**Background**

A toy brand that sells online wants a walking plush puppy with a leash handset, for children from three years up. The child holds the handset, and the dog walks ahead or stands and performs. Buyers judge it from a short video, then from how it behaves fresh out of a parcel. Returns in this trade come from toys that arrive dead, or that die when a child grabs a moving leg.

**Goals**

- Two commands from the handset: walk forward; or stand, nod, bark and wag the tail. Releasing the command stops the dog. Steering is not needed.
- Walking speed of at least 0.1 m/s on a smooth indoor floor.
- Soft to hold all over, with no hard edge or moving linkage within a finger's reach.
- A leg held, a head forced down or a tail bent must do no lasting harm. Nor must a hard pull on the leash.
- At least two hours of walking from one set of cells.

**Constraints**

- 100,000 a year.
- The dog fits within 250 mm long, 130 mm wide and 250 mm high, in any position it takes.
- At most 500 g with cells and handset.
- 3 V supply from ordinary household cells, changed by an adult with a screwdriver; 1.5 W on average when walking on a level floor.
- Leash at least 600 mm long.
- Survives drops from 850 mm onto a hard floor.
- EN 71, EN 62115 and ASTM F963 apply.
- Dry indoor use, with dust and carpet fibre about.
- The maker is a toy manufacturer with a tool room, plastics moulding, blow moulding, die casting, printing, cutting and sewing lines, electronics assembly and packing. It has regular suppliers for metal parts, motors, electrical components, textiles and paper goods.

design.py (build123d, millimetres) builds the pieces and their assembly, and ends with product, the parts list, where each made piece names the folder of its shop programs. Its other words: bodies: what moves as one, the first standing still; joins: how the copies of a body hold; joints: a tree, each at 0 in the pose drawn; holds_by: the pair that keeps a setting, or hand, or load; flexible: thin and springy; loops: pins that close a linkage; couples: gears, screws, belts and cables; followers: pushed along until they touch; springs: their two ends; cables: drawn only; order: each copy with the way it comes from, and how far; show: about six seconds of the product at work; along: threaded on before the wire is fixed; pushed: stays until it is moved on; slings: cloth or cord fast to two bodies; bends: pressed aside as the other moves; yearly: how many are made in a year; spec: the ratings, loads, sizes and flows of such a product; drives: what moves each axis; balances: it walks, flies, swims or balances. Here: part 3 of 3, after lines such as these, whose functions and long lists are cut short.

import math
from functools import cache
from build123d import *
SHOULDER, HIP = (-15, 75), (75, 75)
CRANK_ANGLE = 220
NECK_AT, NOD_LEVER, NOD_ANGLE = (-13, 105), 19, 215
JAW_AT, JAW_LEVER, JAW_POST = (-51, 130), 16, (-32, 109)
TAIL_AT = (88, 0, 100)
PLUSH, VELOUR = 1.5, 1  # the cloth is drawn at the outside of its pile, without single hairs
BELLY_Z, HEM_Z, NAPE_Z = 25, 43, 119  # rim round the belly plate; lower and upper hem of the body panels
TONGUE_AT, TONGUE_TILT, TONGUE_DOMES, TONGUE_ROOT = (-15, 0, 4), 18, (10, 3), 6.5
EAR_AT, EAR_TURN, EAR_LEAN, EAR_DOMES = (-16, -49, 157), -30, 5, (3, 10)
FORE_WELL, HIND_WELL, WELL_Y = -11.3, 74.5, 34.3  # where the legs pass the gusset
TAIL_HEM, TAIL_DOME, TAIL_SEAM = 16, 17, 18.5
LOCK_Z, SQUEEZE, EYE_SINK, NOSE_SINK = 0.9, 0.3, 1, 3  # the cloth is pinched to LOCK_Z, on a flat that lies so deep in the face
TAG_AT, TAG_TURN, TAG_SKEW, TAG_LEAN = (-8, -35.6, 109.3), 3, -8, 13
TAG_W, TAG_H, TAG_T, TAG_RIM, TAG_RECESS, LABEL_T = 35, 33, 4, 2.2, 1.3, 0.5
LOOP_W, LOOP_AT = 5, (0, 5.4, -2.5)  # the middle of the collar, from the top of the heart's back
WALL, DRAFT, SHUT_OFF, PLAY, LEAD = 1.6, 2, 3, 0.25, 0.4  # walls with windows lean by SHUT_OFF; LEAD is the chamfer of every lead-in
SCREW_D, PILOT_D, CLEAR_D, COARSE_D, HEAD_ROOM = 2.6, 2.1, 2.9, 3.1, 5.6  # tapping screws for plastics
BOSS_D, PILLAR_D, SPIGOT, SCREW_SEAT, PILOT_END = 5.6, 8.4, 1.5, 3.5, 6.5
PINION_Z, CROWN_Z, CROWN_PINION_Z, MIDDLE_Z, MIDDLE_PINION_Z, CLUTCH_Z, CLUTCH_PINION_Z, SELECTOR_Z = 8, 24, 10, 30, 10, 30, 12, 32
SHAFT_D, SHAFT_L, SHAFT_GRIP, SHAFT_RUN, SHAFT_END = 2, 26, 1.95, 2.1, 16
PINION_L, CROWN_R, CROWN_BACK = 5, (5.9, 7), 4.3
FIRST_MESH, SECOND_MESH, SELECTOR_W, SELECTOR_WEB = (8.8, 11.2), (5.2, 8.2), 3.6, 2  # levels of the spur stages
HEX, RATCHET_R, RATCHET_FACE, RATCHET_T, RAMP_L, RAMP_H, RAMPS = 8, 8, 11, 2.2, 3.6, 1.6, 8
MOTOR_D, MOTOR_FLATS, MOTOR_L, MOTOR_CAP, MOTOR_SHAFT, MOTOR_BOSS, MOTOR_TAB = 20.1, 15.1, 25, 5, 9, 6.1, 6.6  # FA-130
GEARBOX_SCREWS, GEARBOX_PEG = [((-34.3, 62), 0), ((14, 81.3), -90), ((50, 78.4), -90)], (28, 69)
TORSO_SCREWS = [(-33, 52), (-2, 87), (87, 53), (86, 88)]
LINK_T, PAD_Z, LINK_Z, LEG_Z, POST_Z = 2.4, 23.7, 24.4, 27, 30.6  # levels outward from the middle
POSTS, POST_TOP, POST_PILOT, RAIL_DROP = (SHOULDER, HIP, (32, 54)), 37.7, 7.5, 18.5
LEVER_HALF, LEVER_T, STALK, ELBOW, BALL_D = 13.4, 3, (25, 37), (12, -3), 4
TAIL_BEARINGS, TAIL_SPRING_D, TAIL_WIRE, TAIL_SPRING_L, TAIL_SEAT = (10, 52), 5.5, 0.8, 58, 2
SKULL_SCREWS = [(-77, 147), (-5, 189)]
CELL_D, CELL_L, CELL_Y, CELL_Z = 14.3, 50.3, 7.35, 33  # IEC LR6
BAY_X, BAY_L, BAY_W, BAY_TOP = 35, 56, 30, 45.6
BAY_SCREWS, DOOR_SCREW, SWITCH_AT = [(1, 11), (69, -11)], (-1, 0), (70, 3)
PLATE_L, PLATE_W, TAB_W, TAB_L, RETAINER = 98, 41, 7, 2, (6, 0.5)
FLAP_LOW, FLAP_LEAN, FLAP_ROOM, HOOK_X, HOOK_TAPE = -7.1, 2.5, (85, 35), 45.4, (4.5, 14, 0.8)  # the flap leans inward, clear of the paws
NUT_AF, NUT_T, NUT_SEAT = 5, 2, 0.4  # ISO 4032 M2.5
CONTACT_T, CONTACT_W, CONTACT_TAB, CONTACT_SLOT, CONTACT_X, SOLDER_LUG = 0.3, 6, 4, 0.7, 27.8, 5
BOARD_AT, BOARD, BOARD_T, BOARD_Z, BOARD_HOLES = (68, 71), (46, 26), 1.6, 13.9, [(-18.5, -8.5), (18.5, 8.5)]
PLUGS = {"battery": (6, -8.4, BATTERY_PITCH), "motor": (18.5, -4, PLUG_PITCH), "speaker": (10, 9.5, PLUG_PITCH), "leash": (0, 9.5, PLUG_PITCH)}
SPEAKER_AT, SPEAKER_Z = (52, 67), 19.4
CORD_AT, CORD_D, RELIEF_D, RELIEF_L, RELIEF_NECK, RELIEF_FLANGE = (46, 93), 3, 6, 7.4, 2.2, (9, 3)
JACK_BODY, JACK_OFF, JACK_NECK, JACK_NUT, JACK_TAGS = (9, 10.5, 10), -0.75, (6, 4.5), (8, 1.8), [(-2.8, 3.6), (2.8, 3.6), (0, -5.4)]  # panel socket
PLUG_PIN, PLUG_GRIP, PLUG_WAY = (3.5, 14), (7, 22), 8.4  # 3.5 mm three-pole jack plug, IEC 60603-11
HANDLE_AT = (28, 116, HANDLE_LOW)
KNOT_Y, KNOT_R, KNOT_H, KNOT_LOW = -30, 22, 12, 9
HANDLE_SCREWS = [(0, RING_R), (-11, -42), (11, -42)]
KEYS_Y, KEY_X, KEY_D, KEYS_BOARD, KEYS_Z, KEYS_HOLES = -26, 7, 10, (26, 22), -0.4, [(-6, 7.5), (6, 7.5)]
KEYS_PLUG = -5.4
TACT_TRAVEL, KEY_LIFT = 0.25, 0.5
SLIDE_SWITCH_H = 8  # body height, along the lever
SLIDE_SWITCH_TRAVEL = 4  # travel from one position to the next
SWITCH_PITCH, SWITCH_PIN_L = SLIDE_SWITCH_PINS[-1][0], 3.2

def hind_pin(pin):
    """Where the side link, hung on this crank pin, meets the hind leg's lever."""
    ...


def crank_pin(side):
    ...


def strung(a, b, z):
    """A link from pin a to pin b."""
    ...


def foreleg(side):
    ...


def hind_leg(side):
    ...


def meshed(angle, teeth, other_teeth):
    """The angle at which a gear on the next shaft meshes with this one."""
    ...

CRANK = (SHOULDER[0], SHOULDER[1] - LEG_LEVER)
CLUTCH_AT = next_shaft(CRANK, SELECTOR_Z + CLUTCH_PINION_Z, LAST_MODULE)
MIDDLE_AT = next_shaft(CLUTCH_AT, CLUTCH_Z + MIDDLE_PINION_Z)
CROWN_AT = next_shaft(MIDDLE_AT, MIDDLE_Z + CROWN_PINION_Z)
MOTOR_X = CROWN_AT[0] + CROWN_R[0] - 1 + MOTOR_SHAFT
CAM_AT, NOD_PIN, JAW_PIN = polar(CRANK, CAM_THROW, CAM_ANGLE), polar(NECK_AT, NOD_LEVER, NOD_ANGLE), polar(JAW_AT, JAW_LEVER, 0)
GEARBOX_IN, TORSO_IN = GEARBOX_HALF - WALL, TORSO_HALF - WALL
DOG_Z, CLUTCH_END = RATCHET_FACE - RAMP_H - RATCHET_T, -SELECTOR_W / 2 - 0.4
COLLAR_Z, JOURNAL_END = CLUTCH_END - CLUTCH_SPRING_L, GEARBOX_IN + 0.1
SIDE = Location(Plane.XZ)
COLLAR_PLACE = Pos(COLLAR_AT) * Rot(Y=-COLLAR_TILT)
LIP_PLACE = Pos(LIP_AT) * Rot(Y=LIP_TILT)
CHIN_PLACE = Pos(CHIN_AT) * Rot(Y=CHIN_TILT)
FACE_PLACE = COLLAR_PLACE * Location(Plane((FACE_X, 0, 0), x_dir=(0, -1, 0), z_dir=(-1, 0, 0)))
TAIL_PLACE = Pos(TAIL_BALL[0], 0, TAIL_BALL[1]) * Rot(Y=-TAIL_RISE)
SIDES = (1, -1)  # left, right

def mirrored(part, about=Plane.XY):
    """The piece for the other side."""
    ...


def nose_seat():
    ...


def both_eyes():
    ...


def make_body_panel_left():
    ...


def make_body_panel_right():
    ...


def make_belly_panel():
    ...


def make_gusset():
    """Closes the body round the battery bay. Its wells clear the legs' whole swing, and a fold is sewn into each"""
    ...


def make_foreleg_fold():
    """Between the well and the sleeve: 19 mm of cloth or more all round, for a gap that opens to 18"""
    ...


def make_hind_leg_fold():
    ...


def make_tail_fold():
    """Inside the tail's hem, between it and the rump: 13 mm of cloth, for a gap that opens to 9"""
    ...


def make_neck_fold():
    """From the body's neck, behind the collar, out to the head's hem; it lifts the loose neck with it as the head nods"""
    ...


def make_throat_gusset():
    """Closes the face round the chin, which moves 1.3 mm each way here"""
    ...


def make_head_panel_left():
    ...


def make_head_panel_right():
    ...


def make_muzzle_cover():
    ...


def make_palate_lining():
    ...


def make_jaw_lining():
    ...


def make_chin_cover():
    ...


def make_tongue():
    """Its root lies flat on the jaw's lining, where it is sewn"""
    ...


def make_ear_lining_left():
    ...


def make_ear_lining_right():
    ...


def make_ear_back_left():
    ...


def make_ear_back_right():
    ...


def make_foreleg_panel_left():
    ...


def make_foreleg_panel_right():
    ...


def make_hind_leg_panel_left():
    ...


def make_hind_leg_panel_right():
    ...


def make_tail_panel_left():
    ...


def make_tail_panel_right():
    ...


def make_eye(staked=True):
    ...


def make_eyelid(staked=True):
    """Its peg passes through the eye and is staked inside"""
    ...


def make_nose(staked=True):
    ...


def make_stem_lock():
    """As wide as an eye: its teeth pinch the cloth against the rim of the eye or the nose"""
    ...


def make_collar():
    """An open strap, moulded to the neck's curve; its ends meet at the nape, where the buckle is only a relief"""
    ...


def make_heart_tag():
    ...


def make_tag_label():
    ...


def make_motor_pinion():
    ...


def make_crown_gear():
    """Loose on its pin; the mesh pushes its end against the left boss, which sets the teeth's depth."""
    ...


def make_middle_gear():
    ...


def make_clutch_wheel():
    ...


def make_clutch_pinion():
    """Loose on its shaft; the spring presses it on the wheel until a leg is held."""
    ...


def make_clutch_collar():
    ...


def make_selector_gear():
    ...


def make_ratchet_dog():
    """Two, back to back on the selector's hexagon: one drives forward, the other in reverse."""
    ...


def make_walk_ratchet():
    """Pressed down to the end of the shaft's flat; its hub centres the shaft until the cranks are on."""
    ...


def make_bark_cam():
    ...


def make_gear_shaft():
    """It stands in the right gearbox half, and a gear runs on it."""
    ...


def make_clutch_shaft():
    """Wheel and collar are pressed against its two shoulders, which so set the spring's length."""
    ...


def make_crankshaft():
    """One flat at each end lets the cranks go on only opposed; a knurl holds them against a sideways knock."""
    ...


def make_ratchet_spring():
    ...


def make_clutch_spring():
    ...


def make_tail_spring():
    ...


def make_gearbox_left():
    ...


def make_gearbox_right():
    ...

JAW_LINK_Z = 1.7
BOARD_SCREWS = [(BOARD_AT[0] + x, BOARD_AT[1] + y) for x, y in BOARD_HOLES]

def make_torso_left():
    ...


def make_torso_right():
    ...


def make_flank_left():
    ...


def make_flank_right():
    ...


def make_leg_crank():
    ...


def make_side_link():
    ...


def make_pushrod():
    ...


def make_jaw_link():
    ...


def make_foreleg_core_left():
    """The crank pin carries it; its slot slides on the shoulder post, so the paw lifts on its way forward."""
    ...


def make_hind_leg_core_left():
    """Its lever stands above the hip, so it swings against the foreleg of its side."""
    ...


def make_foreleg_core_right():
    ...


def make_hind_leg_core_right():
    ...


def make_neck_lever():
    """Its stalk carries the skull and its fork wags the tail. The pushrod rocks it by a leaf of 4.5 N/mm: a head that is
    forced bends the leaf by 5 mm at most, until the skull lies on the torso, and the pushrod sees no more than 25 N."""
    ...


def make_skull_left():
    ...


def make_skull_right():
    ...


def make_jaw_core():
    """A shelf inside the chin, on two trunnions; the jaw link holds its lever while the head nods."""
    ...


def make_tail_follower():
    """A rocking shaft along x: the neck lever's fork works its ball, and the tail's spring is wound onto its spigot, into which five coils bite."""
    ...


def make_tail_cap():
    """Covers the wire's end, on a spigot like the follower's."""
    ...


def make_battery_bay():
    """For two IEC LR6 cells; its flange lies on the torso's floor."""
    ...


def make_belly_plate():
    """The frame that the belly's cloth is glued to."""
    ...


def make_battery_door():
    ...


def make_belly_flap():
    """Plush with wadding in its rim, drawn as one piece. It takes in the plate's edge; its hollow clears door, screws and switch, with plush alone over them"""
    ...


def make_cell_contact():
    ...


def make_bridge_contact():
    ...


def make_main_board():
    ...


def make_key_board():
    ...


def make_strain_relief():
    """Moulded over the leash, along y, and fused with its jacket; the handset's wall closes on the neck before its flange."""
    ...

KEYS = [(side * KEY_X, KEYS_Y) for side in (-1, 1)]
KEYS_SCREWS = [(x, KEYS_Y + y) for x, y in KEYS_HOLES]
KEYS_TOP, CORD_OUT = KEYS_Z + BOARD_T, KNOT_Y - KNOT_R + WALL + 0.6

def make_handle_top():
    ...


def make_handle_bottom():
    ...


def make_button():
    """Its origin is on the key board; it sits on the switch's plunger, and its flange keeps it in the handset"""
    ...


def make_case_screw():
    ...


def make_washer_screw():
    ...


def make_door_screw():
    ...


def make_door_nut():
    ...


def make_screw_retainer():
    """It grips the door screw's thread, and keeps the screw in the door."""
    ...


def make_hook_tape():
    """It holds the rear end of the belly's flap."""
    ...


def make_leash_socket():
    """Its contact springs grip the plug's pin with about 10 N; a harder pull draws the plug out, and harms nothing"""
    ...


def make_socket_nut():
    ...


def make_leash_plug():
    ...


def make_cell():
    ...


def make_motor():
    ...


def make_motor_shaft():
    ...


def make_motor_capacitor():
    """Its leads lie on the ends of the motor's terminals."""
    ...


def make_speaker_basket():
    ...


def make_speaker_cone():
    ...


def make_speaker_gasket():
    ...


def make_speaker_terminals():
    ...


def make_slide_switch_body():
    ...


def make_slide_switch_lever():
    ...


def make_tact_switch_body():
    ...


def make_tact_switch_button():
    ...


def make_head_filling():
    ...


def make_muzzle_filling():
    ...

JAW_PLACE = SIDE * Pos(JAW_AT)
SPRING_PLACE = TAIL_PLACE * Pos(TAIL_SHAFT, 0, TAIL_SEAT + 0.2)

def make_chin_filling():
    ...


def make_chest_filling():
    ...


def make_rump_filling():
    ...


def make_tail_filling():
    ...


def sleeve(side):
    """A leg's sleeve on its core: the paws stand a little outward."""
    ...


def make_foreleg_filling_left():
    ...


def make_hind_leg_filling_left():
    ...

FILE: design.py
def make_foreleg_filling_right():
    return mirrored(make_foreleg_filling_left(), Plane.XZ)


def make_hind_leg_filling_right():
    return mirrored(make_hind_leg_filling_left(), Plane.XZ)


# ---- Places ----
FLIP = Rot(X=180)
CLUTCH_ANGLE = meshed(CRANK_ANGLE, SELECTOR_Z, CLUTCH_PINION_Z)
MIDDLE_ANGLE = meshed(CLUTCH_ANGLE, CLUTCH_Z, MIDDLE_PINION_Z)
CROWN_ANGLE = meshed(MIDDLE_ANGLE, MIDDLE_Z, CROWN_PINION_Z)
CRANK_PLACE, CLUTCH_PLACE, MIDDLE_PLACE, CROWN_PLACE = (SIDE * Pos(at) * Rot(Z=angle) for at, angle in
                                                        ((CRANK, CRANK_ANGLE), (CLUTCH_AT, CLUTCH_ANGLE), (MIDDLE_AT, MIDDLE_ANGLE), (CROWN_AT, CROWN_ANGLE)))
MOTOR_PLACE = Location(Plane((MOTOR_X, 0, CRANK[1]), x_dir=(0, 0, 1), z_dir=(-1, 0, 0)))
BAY_PLACE, HANDLE_PLACE = Pos(BAY_X, 0, BELLY_Z), Pos(HANDLE_AT)
TAG_PLACE = Pos(TAG_AT) * Rot(Z=TAG_TURN) * SIDE * Rot(Z=TAG_SKEW) * (Pos(LOOP_AT) * Rot(X=TAG_LEAN)).inverse()
SWITCH_PLACE = Location(Plane((*SWITCH_AT, BELLY_Z + SLIDE_SWITCH_H), x_dir=(0, -1, 0), z_dir=(0, 0, -1)))
SPEAKER_PLACE = SIDE * Pos(*SPEAKER_AT, SPEAKER_Z) * Rot(Z=90)
SOCKET_PLACE = SIDE * Pos(*CORD_AT, -TORSO_IN) * FLIP


def outward(at, side, z):
    return SIDE * Pos(*at, side * z) * Rot(X=90 - 90 * side)


def well(x, side):
    """A leg's fold hangs in it; the right one is the left one turned round."""
    return Pos(x, -side * WELL_Y, HEM_Z) * Rot(Z=90 - 90 * side) * FLIP


def ear(side):
    return Pos(EAR_AT[0], side * EAR_AT[1], EAR_AT[2]) * Rot(X=-side * EAR_LEAN) * Rot(Z=side * EAR_TURN)


def hung(end, y):
    """A contact at the front (-1) or rear (1) end of the bay."""
    return Location(Plane((BAY_X + end * CONTACT_X, y, BAY_TOP), x_dir=(0, 0, -1), z_dir=(-end, 0, 0)))


if __name__ == "__main__":
    case_screw, washer_screw, gear_shaft, stem_lock = make_case_screw(), make_washer_screw(), make_gear_shaft(), make_stem_lock()
    eyes = [COLLAR_PLACE * place for place in both_eyes()]
    keys = [HANDLE_PLACE * Pos(*at, KEYS_TOP) for at in KEYS]
    assembly = Compound(children=[
        SIDE * make_torso_right(),  # Torso right-1
        SIDE * make_torso_left(),  # Torso left-1
        SIDE * make_gearbox_right(),  # Gearbox right-1
        SIDE * make_gearbox_left(),  # Gearbox left-1
        MOTOR_PLACE * make_motor(),  # Motor-1
        MOTOR_PLACE * make_motor_shaft(),  # Motor shaft-1
        MOTOR_PLACE * Pos(Z=-MOTOR_L - 3) * make_motor_capacitor(),  # Motor capacitor-1
        MOTOR_PLACE * Pos(Z=MOTOR_SHAFT - PINION_L) * Rot(Z=(180 + CROWN_ANGLE * CROWN_Z) / PINION_Z) * make_motor_pinion(),  # Motor pinion-1
        *[SIDE * Pos(*at, SHAFT_END - SHAFT_L / 2) * gear_shaft for at in (CROWN_AT, MIDDLE_AT)],  # Gear shaft
        CLUTCH_PLACE * make_clutch_shaft(),  # Clutch shaft-1
        CROWN_PLACE * make_crown_gear(),  # Crown gear-1
        MIDDLE_PLACE * make_middle_gear(),  # Middle gear-1
        CLUTCH_PLACE * make_clutch_wheel(),  # Clutch wheel-1
        CLUTCH_PLACE * make_clutch_pinion(),  # Clutch pinion-1
        CLUTCH_PLACE * Pos(Z=COLLAR_Z) * make_clutch_spring(),  # Clutch spring-1
        CLUTCH_PLACE * Pos(Z=COLLAR_Z) * make_clutch_collar(),  # Clutch collar-1
        CRANK_PLACE * make_selector_gear(),  # Selector gear-1
        *[CRANK_PLACE * turn * Pos(Z=SELECTOR_WEB / 2) * make_ratchet_spring() for turn in (Pos(), FLIP)],  # Ratchet spring
        *[CRANK_PLACE * turn * Pos(Z=DOG_Z) * make_ratchet_dog() for turn in (Pos(), FLIP)],  # Ratchet dog
        CRANK_PLACE * Pos(Z=RATCHET_FACE) * FLIP * make_walk_ratchet(),  # Walk ratchet-1
        CRANK_PLACE * Pos(Z=-RATCHET_FACE) * make_bark_cam(),  # Bark cam-1
        CRANK_PLACE * make_crankshaft(),  # Crankshaft-1
        *[CRANK_PLACE * Rot(Y=90 - 90 * side) * make_leg_crank() for side in SIDES],  # Leg crank
        *[strung(crank_pin(side), hind_pin(crank_pin(side)), side * LINK_Z) * Rot(X=90 - 90 * side) * make_side_link() for side in SIDES],  # Side link
        foreleg(1) * make_foreleg_core_left(),  # Foreleg core left-1
        foreleg(-1) * make_foreleg_core_right(),  # Foreleg core right-1
        hind_leg(1) * make_hind_leg_core_left(),  # Hind leg core left-1
        hind_leg(-1) * make_hind_leg_core_right(),  # Hind leg core right-1
        *[outward(crank_pin(side), side, POST_Z) * washer_screw for side in SIDES],  # Washer screw
        SIDE * make_flank_left(),  # Flank left-1
        SIDE * make_flank_right(),  # Flank right-1
        *[outward(at, side, POST_TOP + WALL) * case_screw for side in SIDES for at in POSTS],  # Flank screw

        strung(CAM_AT, NOD_PIN, -LEVER_HALF - 0.3 - LINK_T) * make_pushrod(),  # Pushrod-1
        SIDE * Pos(NECK_AT) * make_neck_lever(),  # Neck lever-1
        SIDE * make_skull_right(),  # Skull right-1
        SIDE * make_skull_left(),  # Skull left-1
        JAW_PLACE * make_jaw_core(),  # Jaw core-1
        strung(JAW_POST, JAW_PIN, JAW_LINK_Z) * make_jaw_link(),  # Jaw link-1
        TAIL_PLACE * make_tail_follower(),  # Tail follower-1
        SPRING_PLACE * make_tail_spring(),  # Tail spring-1
        SPRING_PLACE * Pos(Z=TAIL_SPRING_L) * make_tail_cap(),  # Tail cap-1
        *[outward(at, 1, SCREW_SEAT) * case_screw for at in [at for at, _ in GEARBOX_SCREWS] + TORSO_SCREWS + SKULL_SCREWS],  # Case screw
        *[Pos(*at, BELLY_Z - WALL) * FLIP * case_screw for at in BAY_SCREWS],  # Plate screw
        BAY_PLACE * make_battery_bay(),  # Battery bay-1
        BAY_PLACE * make_belly_plate(),  # Belly plate-1
        BAY_PLACE * make_battery_door(),  # Battery door-1
        BAY_PLACE * make_belly_flap(),  # Belly flap-1
        BAY_PLACE * Pos(HOOK_X, 0, -WALL) * make_hook_tape(),  # Hook tape-1
        Pos(*DOOR_SCREW, BELLY_Z + NUT_SEAT) * Rot(Z=90) * make_door_nut(),  # Door nut-1
        Pos(*DOOR_SCREW, BELLY_Z - WALL) * make_screw_retainer(),  # Screw retainer-1
        Pos(*DOOR_SCREW, BELLY_Z - 2 * WALL) * FLIP * make_door_screw(),  # Door screw-1
        *[hung(1, side * CELL_Y) * make_cell_contact() for side in SIDES],  # Cell contact
        hung(-1, 0) * make_bridge_contact(),  # Bridge contact-1
        *[Pos(BAY_X - side * CELL_L / 2, side * CELL_Y, CELL_Z) * Rot(Y=side * 90) * make_cell() for side in SIDES],  # Cell
        SWITCH_PLACE * make_slide_switch_body(),  # Slide switch-1
        SWITCH_PLACE * make_slide_switch_lever(),  # Switch knob-1
        SIDE * Pos(*BOARD_AT, -BOARD_Z) * make_main_board(),  # Main board-1
        *[SIDE * Pos(*at, BOARD_T - BOARD_Z) * case_screw for at in BOARD_SCREWS],  # Board screw
        SPEAKER_PLACE * make_speaker_basket(),  # Speaker-1
        SPEAKER_PLACE * make_speaker_cone(),  # Speaker cone-1
        SPEAKER_PLACE * make_speaker_gasket(),  # Speaker gasket-1
        SPEAKER_PLACE * make_speaker_terminals(),  # Speaker terminals-1
        SOCKET_PLACE * make_leash_socket(),  # Leash socket-1
        SOCKET_PLACE * Pos(Z=WALL) * make_socket_nut(),  # Socket nut-1
        SOCKET_PLACE * Pos(Z=JACK_NECK[1]) * make_leash_plug(),  # Leash plug-1
        make_body_panel_left(),  # Body panel left-1
        make_body_panel_right(),  # Body panel right-1
        BAY_PLACE * make_belly_panel(),  # Belly panel-1
        Pos(Z=HEM_Z - PLUSH) * make_gusset(),  # Gusset-1
        *[well(FORE_WELL, side) * make_foreleg_fold() for side in SIDES],  # Foreleg fold
        *[well(HIND_WELL, side) * make_hind_leg_fold() for side in SIDES],  # Hind leg fold
        Pos(TAIL_AT) * Pos(Z=TAIL_SEAM) * make_tail_fold(),  # Tail fold-1
        COLLAR_PLACE * make_neck_fold(),  # Neck fold-1
        FACE_PLACE * make_throat_gusset(),  # Throat gusset-1
        make_chest_filling(),  # Chest filling-1
        make_rump_filling(),  # Rump filling-1
        *[foreleg(side) * sleeve(side) * make_foreleg_panel_left() for side in SIDES],  # Foreleg panel left
        *[foreleg(side) * sleeve(side) * make_foreleg_panel_right() for side in SIDES],  # Foreleg panel right
        *[hind_leg(side) * sleeve(side) * make_hind_leg_panel_left() for side in SIDES],  # Hind leg panel left
        *[hind_leg(side) * sleeve(side) * make_hind_leg_panel_right() for side in SIDES],  # Hind leg panel right
        foreleg(1) * sleeve(1) * make_foreleg_filling_left(),  # Foreleg filling left-1
        foreleg(-1) * sleeve(-1) * make_foreleg_filling_right(),  # Foreleg filling right-1
        hind_leg(1) * sleeve(1) * make_hind_leg_filling_left(),  # Hind leg filling left-1
        hind_leg(-1) * sleeve(-1) * make_hind_leg_filling_right(),  # Hind leg filling right-1
        Pos(TAIL_AT) * make_tail_panel_left(),  # Tail panel left-1
        Pos(TAIL_AT) * make_tail_panel_right(),  # Tail panel right-1
        Pos(TAIL_AT) * make_tail_filling(),  # Tail filling-1
        COLLAR_PLACE * make_collar(),  # Collar-1
        TAG_PLACE * make_heart_tag(),  # Heart tag-1
        TAG_PLACE * Pos(Z=TAG_T - TAG_RECESS) * make_tag_label(),  # Tag label-1
        COLLAR_PLACE * make_head_panel_left(),  # Head panel left-1
        COLLAR_PLACE * make_head_panel_right(),  # Head panel right-1
        COLLAR_PLACE * make_head_filling(),  # Head filling-1
        ear(1) * make_ear_lining_left(),  # Ear lining left-1
        ear(1) * make_ear_back_left(),  # Ear back left-1
        ear(-1) * make_ear_lining_right(),  # Ear lining right-1
        ear(-1) * make_ear_back_right(),  # Ear back right-1
        *[place * make_eye() for place in eyes],  # Eye
        *[place * make_eyelid() for place in eyes],  # Eyelid
        LIP_PLACE * nose_seat() * make_nose(),  # Nose-1
        *[place * Pos(Z=-LOCK_Z) * stem_lock for place in (*eyes, LIP_PLACE * nose_seat())],  # Stem lock
        LIP_PLACE * make_muzzle_cover(),  # Muzzle cover-1
        LIP_PLACE * make_palate_lining(),  # Palate lining-1
        LIP_PLACE * make_muzzle_filling(),  # Muzzle filling-1
        CHIN_PLACE * make_chin_cover(),  # Chin cover-1
        CHIN_PLACE * make_jaw_lining(),  # Jaw lining-1
        CHIN_PLACE * make_chin_filling(),  # Chin filling-1
        CHIN_PLACE * Pos(TONGUE_AT) * Rot(Y=TONGUE_TILT) * make_tongue(),  # Tongue-1
        HANDLE_PLACE * make_handle_bottom(),  # Handle bottom-1
        HANDLE_PLACE * make_handle_top(),  # Handle top-1
        HANDLE_PLACE * Pos(0, KEYS_Y, KEYS_Z) * make_key_board(),  # Key board-1
        *[place * make_tact_switch_body() for place in keys],  # Tact switch
        *[place * make_tact_switch_button() for place in keys],  # Tact plunger
        *[place * make_button() for place in keys],  # Button
        *[HANDLE_PLACE * Pos(*at, KEYS_TOP) * case_screw for at in KEYS_SCREWS],  # Key board screw
        *[HANDLE_PLACE * Pos(*at, -SCREW_SEAT) * FLIP * case_screw for at in HANDLE_SCREWS],  # Handle screw
        HANDLE_PLACE * Pos(Y=CORD_OUT) * make_strain_relief(),  # Strain relief-1
    ])

# ---- Product ----
LEFTWARD, RIGHTWARD, UP, DOWN = [0, -1, 0], [0, 1, 0], [0, 0, 1], [0, 0, -1]
FUR, PINK, HANDLE_PINK, NATURAL = "#f4f4f2 fabric", "#ffa6cf", "#e8507f plastic", "#f2f0e8 plastic"


def point(at, z=0):
    """A place of the mechanism, in the dog's frame."""
    return [at[0], -z, at[1]]


def xyz(place, *at):
    return list((place * Pos(*at)).position)


def copies(name, *numbers):
    return [f"{name}-{n}" for n in numbers]


def first(*names):
    return [f"{name}-1" for name in names]


def made(material, finish, *names, **more):
    return {name: {"folder": name.lower().replace(" ", "_"), "material": material, "finish": finish, **more} for name in names}


def handed(*names):
    return [f"{name} {side}" for name in names for side in ("left", "right")]


def hinge(name, on, moves, at, **more):
    return {"name": name, "type": "hinge", "on": on, "moves": moves, "at": point(at), "axis": LEFTWARD, **more}


def put(names, way=None, travel=60, **more):
    return {"put": [names] if isinstance(names, str) else names, **({"from": way, "travel": travel} if way else {}), **more}


def group(name, *steps):
    return {"group": name, "steps": list(steps)}


def way_of(place, *direction):
    return list((place * Pos(*direction)).position - place.position)


def wire(colour, *points, d=1.2, cores=1):
    return {"d": d, "cores": cores, "finish": f"{colour} rubber", "through": [["torso", list(at), list(way)] for at, way in points]}


LEGS = [(f"{side} {leg.lower()}", leg, side, n) for leg in ("Foreleg", "Hind leg") for n, side in ((1, "left"), (2, "right"))]
LEG_PIECES = {body: [f"{leg} core {side}-1", f"{leg} filling {side}-1", f"{leg} panel left-{n}", f"{leg} panel right-{n}"] for body, leg, side, n in LEGS}
LEG_FOLDS = {body: f"{leg} fold-{n}" for body, leg, side, n in LEGS}
FILLINGS = {"Head filling": 6, "Muzzle filling": 0.6, "Chin filling": 0.2, "Chest filling": 0.8, "Rump filling": 0.6, "Tail filling": 1.2,
            **{name: 0.6 for name in handed("Foreleg filling", "Hind leg filling")}}  # grams
MOTOR, SPEAKER = "small brushed DC motor 130, 3 V, 12000 rpm", "small loudspeaker 28 x 5, 8 ohm, 0.5 W"
SWITCH, TACT = "slide switch SPDT, 12.7 x 6.9, 4 mm travel, lever 4", "tactile switch 6 x 6 x 5, surface mount, 1.6 N"


def plug(name, pin):
    """A wire's end in a plug of the main board."""
    x, y, pitch = PLUGS[name]
    return xyz(SIDE * Pos(*BOARD_AT, BOARD_T - BOARD_Z), x + pin * pitch, y, 0)


def over(at, y):
    return at[0], y, at[2]


AHEAD, BACK = [-1, 0, 0], [1, 0, 0]
LUG_X, LUG_Z, PIN_Z = BAY_X + CONTACT_X, BAY_TOP + SOLDER_LUG - 1, BELLY_Z + SLIDE_SWITCH_H + SWITCH_PIN_L
ON_PIN = (SWITCH_AT[0], SWITCH_AT[1] + SWITCH_PITCH)
SPEAKER_LOOP = [((71, -12, 73), BACK), ((80, -12, 66), DOWN), ((74, -12, 54), AHEAD), ((70, -5, 52), RIGHTWARD), ((80, -1, 54), BACK), ((90, -2, 66), UP), ((84, -4, 78), [-0.7, 0, 0.7])]
SPEAKER_PAD = [point((SPEAKER_AT[0] + 9, SPEAKER_AT[1] + k), SPEAKER_Z - 3.9) for k in (-1.35, 1.35)]

product = {
    "name": "Walking plush puppy with leash handset",
    "yearly": 100000,
    "pieces": {
        **made("ABS", NATURAL, *handed("Torso", "Flank", "Gearbox", "Skull", "Foreleg core", "Hind leg core"), "Jaw core", "Battery bay", "Belly plate", "Battery door"),
        **made("acetal (POM)", NATURAL, "Crown gear", "Clutch wheel", "Clutch collar", "Selector gear", "Walk ratchet", "Bark cam", "Side link", "Neck lever"),
        **made("PA6", NATURAL, "Motor pinion", "Middle gear", "Clutch pinion", "Ratchet dog", "Leg crank", "Pushrod", "Jaw link", "Tail follower", "Tail cap", "Stem lock"),
        **made("spring steel", "steel", "Clutch spring", "Ratchet spring"),
        **made("spring steel", "steel", "Tail spring", flexible=True),
        **made("cold-heading steel C10C", "steel", "Crankshaft", "Clutch shaft", "Gear shaft"),
        **made("stainless spring steel 301", "nickel", "Cell contact", "Bridge contact", flexible=True),
        **made("FR4", "green", "Main board", "Key board"),
        **made("fabric", FUR, *handed("Body panel", "Head panel", "Tail panel", "Foreleg panel", "Hind leg panel", "Ear back"), "Belly panel", "Gusset", "Muzzle cover", "Chin cover", "Belly flap"),
        **made("fabric", FUR, "Foreleg fold", "Hind leg fold", "Tail fold", "Neck fold", "Throat gusset"),
        **made("fabric", f"{PINK} fabric", *handed("Ear lining")),
        **made("fabric", "#e8aac2 fabric", "Tongue"),
        **made("fabric", "#141414 fabric", "Palate lining", "Jaw lining"),
        **made("ABS", "#0c0c0c plastic", "Eye", "Nose", set=True),
        **made("ABS", "#f4f6fa plastic", "Eyelid", set=True),
        **made("TPE", "#4aa6c8 plastic", "Collar"),
        **made("TPE", "#f890c8 plastic", "Heart tag"),
        **made("fabric", "#f2eeee fabric", "Tag label"),
        **made("ABS", HANDLE_PINK, "Handle top", "Handle bottom", "Button"),
        **made("TPE", HANDLE_PINK, "Strain relief"),
        **{name: {"bought": f"bonded polyester wadding, {grams} g: {name.lower()}", "material": "fabric", "finish": FUR, "grams": grams} for name, grams in FILLINGS.items()},
        "Motor": {"bought": MOTOR, "finish": "zinc steel", "grams": 16.6},
        "Motor shaft": {"bought": MOTOR, "finish": "steel", "grams": 0.27},
        "Motor capacitor": {"bought": "ceramic disc capacitor 100 nF 50 V", "finish": "#c8843c plastic", "grams": 0.2},
        "Speaker": {"bought": SPEAKER, "material": "zinc steel", "finish": "zinc steel", "grams": 5.2},
        "Speaker cone": {"bought": SPEAKER, "material": "paper or polyester film", "finish": "black", "grams": 0.16, "flexible": True},
        "Speaker gasket": {"bought": SPEAKER, "material": "grey board", "finish": "grey", "grams": 0.08},
        "Speaker terminals": {"bought": SPEAKER, "material": "epoxy board with solder pads", "finish": "green", "grams": 0.03},
        "Slide switch": {"bought": SWITCH, "material": "zinc steel", "finish": "zinc steel", "grams": 1.54},
        "Switch knob": {"bought": SWITCH, "material": "pom", "finish": "black plastic", "grams": 0.3},
        "Tact switch": {"bought": TACT, "material": "pa6", "finish": "black plastic", "grams": 0.25},
        "Tact plunger": {"bought": TACT, "material": "pom", "finish": "grey plastic", "grams": 0.034},
        "Cell": {"bought": "CELL AA"},
        "Leash socket": {"bought": "audio jack socket 3.5 mm, stereo, panel", "material": "pa6", "finish": "black plastic", "grams": 1.2,
                         "threads": [{"male": True, "d": JACK_NECK[0], "pitch": 0.5, "from": [0, 0, 0], "to": [0, 0, JACK_NECK[1]]}]},
        "Socket nut": {"bought": "panel nut M6 x 0.5, 8 across flats", "material": "brass", "finish": "nickel", "grams": 0.42,
                       "threads": [{"male": False, "d": JACK_NECK[0], "pitch": 0.5, "from": [0, 0, 0], "to": [0, 0, JACK_NUT[1]]}]},
        "Leash plug": {"bought": "audio jack plug 3.5 mm, stereo, moulded on its lead", "material": "PVC", "finish": HANDLE_PINK, "grams": 2},
        "Screw retainer": {"bought": "retaining washer for M2.5 screws, 6 x 0.5, nylon", "material": "PA6", "finish": NATURAL, "grams": 0.01},
        "Door nut": {"bought": "ISO4032 M2.5"},
        "Hook tape": {"bought": "self-adhesive hook tape, 4.5 x 14 x 0.8", "material": "PA6", "finish": NATURAL, "grams": 0.04},
        "Door screw": {"bought": "ISO7045 M2.5x6"},
        "Washer screw": {"bought": "washer-head tapping screw for plastics 2.6 x 6", "material": "steel", "finish": "zinc steel", "grams": 0.6,
                         "threads": [{"male": True, "d": SCREW_D, "pitch": -1.17, "from": [0, 0, 0], "to": [0, 0, -6]}]},
        **{name: {"bought": "TAPPING 2.6x8"} for name in ("Case screw", "Flank screw", "Plate screw", "Handle screw", "Board screw", "Key board screw")},
    },
    "bodies": {
        "torso": first("Torso right"),
        "rotor": first("Motor shaft", "Motor pinion"),
        "crown": ["Crown gear-1"],
        "middle": ["Middle gear-1"],
        "clutch": first("Clutch shaft", "Clutch wheel", "Clutch pinion", "Clutch spring", "Clutch collar"),
        "selector": ["Selector gear-1", *copies("Ratchet spring", 1, 2)],
        "walk dog": ["Ratchet dog-1"],
        "bark dog": ["Ratchet dog-2"],
        "crank": [*first("Walk ratchet", "Crankshaft"), *copies("Leg crank", 1, 2), *copies("Washer screw", 1, 2)],
        "cam": ["Bark cam-1"],
        "left link": ["Side link-1"],
        "right link": ["Side link-2"],
        **LEG_PIECES,
        "pushrod": ["Pushrod-1"],
        "head": [*first("Neck lever", *handed("Skull", "Head panel", "Ear lining", "Ear back"), "Head filling", "Muzzle cover", "Palate lining", "Muzzle filling", "Nose"),
                 "Throat gusset-1", *copies("Eye", 1, 2), *copies("Eyelid", 1, 2), *copies("Stem lock", 1, 2, 3), *copies("Case screw", 8, 9)],
        "jaw": first("Jaw core", "Chin filling", "Chin cover", "Jaw lining", "Tongue"),
        "jaw link": ["Jaw link-1"],
        "tail": first("Tail follower", "Tail spring", "Tail cap", "Tail filling", *handed("Tail panel")),
        "knob": ["Switch knob-1"],
        "walk button": ["Button-1", "Tact plunger-1"],
        "bark button": ["Button-2", "Tact plunger-2"],
    },
    "joins": [
        *[[a, b, "press"] for a, b in (
            first("Motor pinion", "Motor shaft"), first("Clutch wheel", "Clutch shaft"), first("Clutch collar", "Clutch shaft"), first("Walk ratchet", "Crankshaft"),
            ("Leg crank-1", "Crankshaft-1"), ("Leg crank-2", "Crankshaft-1"), first("Tail spring", "Tail follower"), first("Tail spring", "Tail cap"),
            first("Bridge contact", "Battery bay"), first("Leash plug", "Leash socket"))],
        *[[f"{a}-{n}", f"{b}-{n if each else 1}", how] for n in (1, 2) for a, b, each, how in (
            ("Cell contact", "Battery bay", False, "press"), ("Button", "Tact plunger", True, "press"), ("Eyelid", "Eye", True, "stake"), ("Tact switch", "Key board", False, "solder"))],
        [*first("Motor capacitor", "Motor"), "solder"],
        *[[stem, f"Stem lock-{n}", "stake"] for n, stem in enumerate(("Eye-1", "Eye-2", "Nose-1"), 1)],
        # Hot melt: round speaker and switch, under the belly's hem and the soles, and in beads that keep the wadding in its place.
        *[[*first(a, b), "glue"] for a, b in (
            ("Speaker gasket", "Torso left"), ("Slide switch", "Battery bay"), ("Belly panel", "Belly plate"), ("Hook tape", "Belly plate"), ("Tag label", "Heart tag"),
            ("Head filling", "Skull left"), ("Muzzle filling", "Skull left"), ("Chin filling", "Jaw core"), ("Tail filling", "Tail spring"),
            ("Chest filling", "Torso left"), ("Rump filling", "Torso left"), ("Jaw lining", "Chin filling"))],
        # The seams between parts that move against each other are the folds under "slings".
        *[[*first(a, b), "sew"] for a, b in (
            handed("Body panel"), handed("Head panel"), handed("Tail panel"), ("Gusset", "Belly panel"), ("Belly flap", "Belly panel"), ("Muzzle cover", "Palate lining"),
            ("Chin cover", "Jaw lining"), ("Tongue", "Jaw lining"), ("Throat gusset", "Palate lining"),
            *[pair for side in ("left", "right") for pair in (
                *[(name, f"Body panel {side}") for name in ("Gusset", "Collar", "Neck fold", "Tail fold")],
                *[(name, f"Head panel {side}") for name in ("Muzzle cover", "Throat gusset", f"Ear back {side}")], (f"Ear lining {side}", f"Ear back {side}"))])],
        *[[fold, "Gusset-1", "sew"] for fold in LEG_FOLDS.values()],
        *[join for core, fibre, left, right in LEG_PIECES.values() for join in ([core, fibre, "glue"], [core, left, "glue"], [left, right, "sew"])],
    ],
    "joints": [
        hinge("drive", "torso", "selector", CRANK),
        hinge("clutch", "torso", "clutch", CLUTCH_AT),
        hinge("middle", "torso", "middle", MIDDLE_AT),
        hinge("crown", "torso", "crown", CROWN_AT),
        {"name": "rotor", "type": "hinge", "on": "torso", "moves": "rotor", "at": point((MOTOR_X, CRANK[1])), "axis": AHEAD},
        # Each freewheel turns one way only: the other way its dog's upright faces take it along
        hinge("walk freewheel", "selector", "crank", CRANK, holds_by=["Ratchet dog-1", "Walk ratchet-1"]),
        hinge("bark freewheel", "selector", "cam", CRANK, holds_by=["Ratchet dog-2", "Bark cam-1"]),
        *[{"name": name, "type": "slide", "on": "selector", "moves": name, "at": point(CRANK, side * DOG_Z), "axis": [0, -side, 0], "range": [-RAMP_H - 0.1, 0]}
          for name, side in (("walk dog", 1), ("bark dog", -1))],
        *[joint for name, side in (("left", 1), ("right", -1)) for joint in (
            hinge(f"{name} shoulder", "crank", f"{name} foreleg", crank_pin(side)),
            hinge(f"{name} link", "crank", f"{name} link", crank_pin(side)),
            hinge(f"{name} hip", "torso", f"{name} hind leg", HIP))],
        hinge("pushrod", "cam", "pushrod", CAM_AT),
        hinge("neck", "torso", "head", NECK_AT),
        hinge("jaw", "head", "jaw", JAW_AT),
        hinge("jaw link", "torso", "jaw link", JAW_POST),
        {"name": "tail", "type": "hinge", "on": "torso", "moves": "tail", "at": xyz(TAIL_PLACE, TAIL_BEARINGS[1], 0, 0), "axis": way_of(TAIL_PLACE, 1, 0, 0)},
        {"name": "power", "type": "slide", "on": "torso", "moves": "knob", "at": [*SWITCH_AT, BELLY_Z], "axis": RIGHTWARD, "range": [-SLIDE_SWITCH_TRAVEL, 0],
         "holds_by": first("Switch knob", "Slide switch")},
        *[{"name": name, "type": "slide", "on": "torso", "moves": name, "at": xyz(HANDLE_PLACE, *at, KNOT_H), "axis": DOWN, "range": [0, TACT_TRAVEL],
           "holds_by": [f"Tact plunger-{n}", f"Tact switch-{n}"]} for n, name, at in zip((1, 2), ("walk button", "bark button"), KEYS)],
    ],
    "loops": [
        *[loop for name, side in (("left", 1), ("right", -1)) for loop in (
            {"between": [f"{name} foreleg", "torso"], "type": "slot", "at": point(SHOULDER, side * (LEG_Z + 1)), "axis": LEFTWARD, "along": way_of(foreleg(side), 0, 1, 0)},
            {"between": [f"{name} link", f"{name} hind leg"], "at": point(hind_pin(crank_pin(side)), side * (LINK_Z + 1)), "axis": LEFTWARD})],
        {"between": ["pushrod", "head"], "at": point(NOD_PIN, -LEVER_HALF - 1.5), "axis": LEFTWARD},
        {"between": ["jaw link", "jaw"], "at": point(JAW_PIN, JAW_LINK_Z + 1), "axis": LEFTWARD},
    ],
    "couples": [
        {"follows": "clutch", "drive": "drive", "ratio": -SELECTOR_Z / CLUTCH_PINION_Z, "between": first("Clutch pinion", "Selector gear")},
        {"follows": "middle", "drive": "clutch", "ratio": -CLUTCH_Z / MIDDLE_PINION_Z, "between": first("Middle gear", "Clutch wheel")},
        {"follows": "crown", "drive": "middle", "ratio": -MIDDLE_Z / CROWN_PINION_Z, "between": first("Crown gear", "Middle gear")},
        {"follows": "rotor", "drive": "crown", "ratio": CROWN_Z / PINION_Z, "between": first("Motor pinion", "Crown gear")},
    ],
    "followers": [
        {"joint": "walk dog", "between": ["Ratchet dog-1", "Walk ratchet-1"], "toward": 1},
        {"joint": "bark dog", "between": ["Ratchet dog-2", "Bark cam-1"], "toward": 1},
        {"joint": "tail", "between": first("Tail follower", "Neck lever"), "pushed": True},
    ],
    "slings": [*[[fold, "torso", leg] for leg, fold in LEG_FOLDS.items()], ["Tail fold-1", "torso", "tail"], ["Neck fold-1", "torso", "head"], ["Throat gusset-1", "head", "jaw"]],
    "bends": [[cloth, "Collar-1"] for cloth in first(*handed("Head panel"))],
    "springs": [{"copy": f"Ratchet spring-{n}", "from": ["selector", point(CRANK, side * SELECTOR_WEB / 2)], "to": [name, point(CRANK, side * DOG_Z)]}
                for n, name, side in ((1, "walk dog", 1), (2, "bark dog", -1))],
    "drives": [{"joint": "drive", "by": first("Motor", "Motor shaft"), "rated": 0.04, "peak": 0.08, "speed": 720}],  # the slip clutch sets the peak
    "balances": True,
    # Rail VBAT: two AA cells in series, 3 V, 0.45 A walking, 0.65 A at rated torque and 1.5 A at a start, through the slide switch and a resettable fuse that holds 0.75 A and trips at 1.5 A; battery plug J1.
    # Rail VCC: the controller alone, 0.6 mA, from the switch through 33 ohm and a Schottky diode; its 220 uF carry it through the motor's start.
    # Motor: bridge of four MOSFETs (4 A) by plug J2 (2 A); the controller ends every run after 10 s, until the button is pressed anew.
    # Speaker: NPN stage by plug J3. Walk and bark buttons: two pulled-up inputs by the leash, its jack and plug J4.
    # The yellow lead is positive while the dog walks, and goes to the terminal that turns the motor's shaft clockwise, seen from its end.
    "cables": [
        wire("red", ((LUG_X, CELL_Y, LUG_Z), BACK), ((*ON_PIN, BAY_TOP + 1), DOWN), ((*ON_PIN, PIN_Z), DOWN)),
        wire("red", ((*SWITCH_AT, PIN_Z), UP), ((*SWITCH_AT, BAY_TOP + 2), UP), (over(plug("battery", -0.5), 2), RIGHTWARD), (plug("battery", -0.5), RIGHTWARD)),
        wire("black", ((LUG_X, -CELL_Y, LUG_Z), BACK), (over(plug("battery", 0.5), 1), RIGHTWARD), (plug("battery", 0.5), RIGHTWARD)),
        *[wire(colour, (point((MOTOR_X + MOTOR_L + 3, CRANK[1] - pin * 2 * MOTOR_TAB)), BACK), ((72, -4, CRANK[1] - pin * 9), BACK),
               (over(plug("motor", pin), 3), RIGHTWARD), (plug("motor", pin), RIGHTWARD)) for colour, pin in (("yellow", -0.5), ("blue", 0.5))],
        # The speaker's leads lie in a loop, and are so long that the left shell lies open beside the right one while they are plugged in.
        *[wire("white", (pad, RIGHTWARD), *[((x, y, z + 2 * pin), way) for (x, y, z), way in SPEAKER_LOOP], (over(plug("speaker", pin), 3), RIGHTWARD), (plug("speaker", pin), RIGHTWARD), d=1)
          for pad, pin in zip(SPEAKER_PAD, (0.5, -0.5))],
        # The lead from the jack's top tag is dressed down and back, under the tail's shaft.
        *[wire(colour, (xyz(SOCKET_PLACE, *tag, -JACK_BODY[2] - 3), way), ((57 + pin, -1.5 - 1.2 * pin, 87 + 1.5 * pin), [0.9, 0, -0.43]), (over(plug("leash", pin), 4), RIGHTWARD), (plug("leash", pin), RIGHTWARD), d=1)
          for colour, tag, pin, way in zip(("green", "orange", "black"), JACK_TAGS, (1, -1, 0), (LEFTWARD, LEFTWARD, [0.4, 0.3, -0.9]))],
        # The leash is a finished lead, with its plug and its strain relief moulded on; the handset is built round its other end.
        wire("#e8507f", (xyz(SOCKET_PLACE, 0, 0, JACK_NECK[1] + PLUG_GRIP[1]), RIGHTWARD), (point(CORD_AT, -52), RIGHTWARD),
             ((80, 90, 45), [0.6, 0.4, -0.7]), ((150, 125, CORD_D / 2), [0.7, 0.7, 0]), ((225, 245, CORD_D / 2), RIGHTWARD), ((190, 280, CORD_D / 2), AHEAD),
             ((125, 170, CORD_D / 2), [-0.4, -0.9, 0]), ((92, 85, CORD_D / 2), [-0.5, -0.85, 0]), ((60, 56, CORD_D / 2), [-0.95, -0.3, 0]), ((38, 49, 6), AHEAD),
             (xyz(HANDLE_PLACE, 0, CORD_OUT - RELIEF_L, 0), RIGHTWARD), (xyz(HANDLE_PLACE, 0, CORD_OUT + RELIEF_FLANGE[1], 0), RIGHTWARD),
             (xyz(HANDLE_PLACE, 0, KEYS_Y + KEYS_PLUG, KEYS_TOP + 2.4), RIGHTWARD), d=CORD_D, cores=3),
    ],
    "order": [
        group("motor", put(first("Motor", "Motor shaft")), put("Motor pinion-1", AHEAD, 10), put("Motor capacitor-1", BACK, 10)),
        group("clutch", put("Clutch shaft-1"), put("Clutch wheel-1", LEFTWARD, 20), *[put(name, RIGHTWARD, 30) for name in first("Clutch pinion", "Clutch spring", "Clutch collar")]),
        # The selector's stack is threaded on the crankshaft, which a mandrel holds in the right half's bush.
        group("gearbox", put("Gearbox right-1"), *[put(name, LEFTWARD, 50) for name in (
            "@motor", copies("Gear shaft", 1, 2), *first("Pushrod", "Bark cam", "Crankshaft"), "Ratchet dog-2", "Ratchet spring-2",
            *first("Selector gear", "Ratchet spring", "Ratchet dog", "Walk ratchet", "Crown gear"), "@clutch", "Middle gear-1", "Gearbox left-1", copies("Case screw", 1, 2, 3))]),
        group("bay", put("Battery bay-1"), put([*copies("Cell contact", 1, 2), "Bridge contact-1"], DOWN, 30), put(first("Slide switch", "Switch knob"), DOWN, 20)),
        group("left shell", put("Torso left-1"), put(first("Speaker", "Speaker cone", "Speaker gasket", "Speaker terminals"), RIGHTWARD, 30)),
        group("plate", put("Belly plate-1"), put("Door nut-1", UP, 10), put("Hook tape-1", DOWN, 10)),
        group("tail core", put("Tail spring-1"), put("Tail cap-1", way_of(TAIL_PLACE, 0, 0, 1), 15)),
        put("Torso right-1"),
        put("Leash socket-1", LEFTWARD), put("Socket nut-1", RIGHTWARD, 10),
        *[put(name, LEFTWARD) for name in ("Main board-1", copies("Board screw", 1, 2), "@gearbox", *first("Neck lever", "Tail follower", "Jaw link"),
                                           "@bay", "@left shell", copies("Case screw", 4, 5, 6, 7))],
        put("@tail core", way_of(TAIL_PLACE, 0, 0, 1), 25),
        *[put(name, way, 30) for n, side, way in ((1, "left", LEFTWARD), (2, "right", RIGHTWARD)) for name in (
            f"Leg crank-{n}", f"Side link-{n}", [f"Foreleg core {side}-1", f"Hind leg core {side}-1"], f"Washer screw-{n}", f"Flank {side}-1", copies("Flank screw", 3 * n - 2, 3 * n - 1, 3 * n))],
        group("skull", put("Skull right-1"), put("Jaw core-1", LEFTWARD, 30)),
        put("@skull", RIGHTWARD), put("Skull left-1", LEFTWARD), put(copies("Case screw", 8, 9), LEFTWARD, 40),
        # The skeleton is run, and padded.
        *[put(fibre, way, 20) for (_, fibre, _, _), way in zip(LEG_PIECES.values(), (LEFTWARD, RIGHTWARD) * 2)],
        put("Chest filling-1", AHEAD, 20), put("Rump filling-1", BACK, 20), put("Tail filling-1", way_of(TAIL_PLACE, 0, 0, 1)),
        put("Chin filling-1", way_of(CHIN_PLACE, -1, 0, 0), 40), put("Muzzle filling-1", AHEAD), put("Head filling-1", in_place="wound"),
        # The skin is made up aside: eyes and nose are staked into their panels, and all is machine-sewn inside out but for the seam down the back.
        group("muzzle", put("Muzzle cover-1"), put("Nose-1", way_of(LIP_PLACE * nose_seat(), 0, 0, 1), 15), put("Stem lock-3", way_of(LIP_PLACE * nose_seat(), 0, 0, -1), 10),
              put("Palate lining-1", way_of(LIP_PLACE, 0, 0, -1), 20)),
        *[step for n, side, way, eye in zip((1, 2), ("left", "right"), (LEFTWARD, RIGHTWARD), both_eyes()) for step in (
            group(f"{side} ear", put(f"Ear back {side}-1"), put(f"Ear lining {side}-1", way_of(ear(3 - 2 * n), *way), 15)),
            group(f"{side} eye", put(f"Eye-{n}"), put(f"Eyelid-{n}", way_of(COLLAR_PLACE * eye, 0, 0, 1), 15)),
            group(f"{side} face", put(f"Head panel {side}-1"), *[put(name, way_of(COLLAR_PLACE * eye, 0, 0, out), 15) for name, out in ((f"@{side} eye", 1), (f"Stem lock-{n}", -1))],
                  put(f"@{side} ear", way, 30)))],
        group("chin", put("Jaw lining-1"), put("Tongue-1", AHEAD, 40), put("Chin cover-1", way_of(CHIN_PLACE, 0, 0, -1), 20)),
        group("skin", put("Gusset-1"), put("Belly panel-1", DOWN, 30), put(list(LEG_FOLDS.values()), DOWN, 20),
              *[put(name, way, 20) for _, _, left, right in LEG_PIECES.values() for name, way in ((left, LEFTWARD), (right, RIGHTWARD))],
              put("Body panel left-1", LEFTWARD), put("Body panel right-1", RIGHTWARD), put("Tail fold-1", UP, 20), put("Tail panel left-1", LEFTWARD), put("Tail panel right-1", RIGHTWARD),
              put("Neck fold-1", way_of(COLLAR_PLACE, 0, 0, 1), 40), put("@left face", LEFTWARD), put("@right face", RIGHTWARD), *[put(name, AHEAD) for name in ("Throat gusset-1", "@muzzle", "@chin")]),
        put("@skin", in_place="opened"),  # it is turned and pulled on by its open back, and that one seam is closed by hand
        put("Collar-1", in_place="opened"), put("Heart tag-1", along="Collar-1"), put("Tag label-1", way_of(TAG_PLACE, 0, 0, 1), 10),  # the collar's ends are tacked at the nape
        put("@plate", DOWN, 40), put(copies("Plate screw", 1, 2), DOWN, 40),
        put(copies("Cell", 1, 2), DOWN, 30),
        put("Screw retainer-1", DOWN, 10),  # it is pushed on the screw behind the door, and goes in with both
        put("Battery door-1", path=[[-TAB_L - 0.2, 0, 0], [0, 0, -20]]),
        put("Door screw-1", DOWN, 15),
        put("Belly flap-1", in_place="opened"),  # sewn to the skin at its front edge, it hangs open until the door is shut
        group("keys", put("Key board-1"), *[put([f"Tact switch-{n}", f"Tact plunger-{n}"], UP, 10) for n in (1, 2)]),
        group("handset", put("Handle bottom-1"), *[put(name, UP, 30) for name in ("@keys", copies("Key board screw", 1, 2), copies("Button", 1, 2), "Strain relief-1", "Handle top-1")],
              put(copies("Handle screw", 1, 2, 3), DOWN, 20)),
        put("@handset", RIGHTWARD), put("Leash plug-1", RIGHTWARD, 40),
    ],
    "show": [
        {"move": {"walk button": TACT_TRAVEL}, "seconds": 0.2},
        {"move": {"drive": 1080, "walk freewheel": 0, "bark freewheel": -1080}, "seconds": 3, "steady": True},
        {"move": {"walk button": 0, "bark button": TACT_TRAVEL}, "seconds": 0.2},
        {"move": {"drive": 0, "walk freewheel": 1080, "bark freewheel": -1080}, "seconds": 3, "steady": True},
        {"move": {"bark button": 0}, "seconds": 0.2},
    ],
    "spec": {"grams": 390, "volts": 3, "watts": 1.5, "use": "toy", "drop_mm": 850},
}
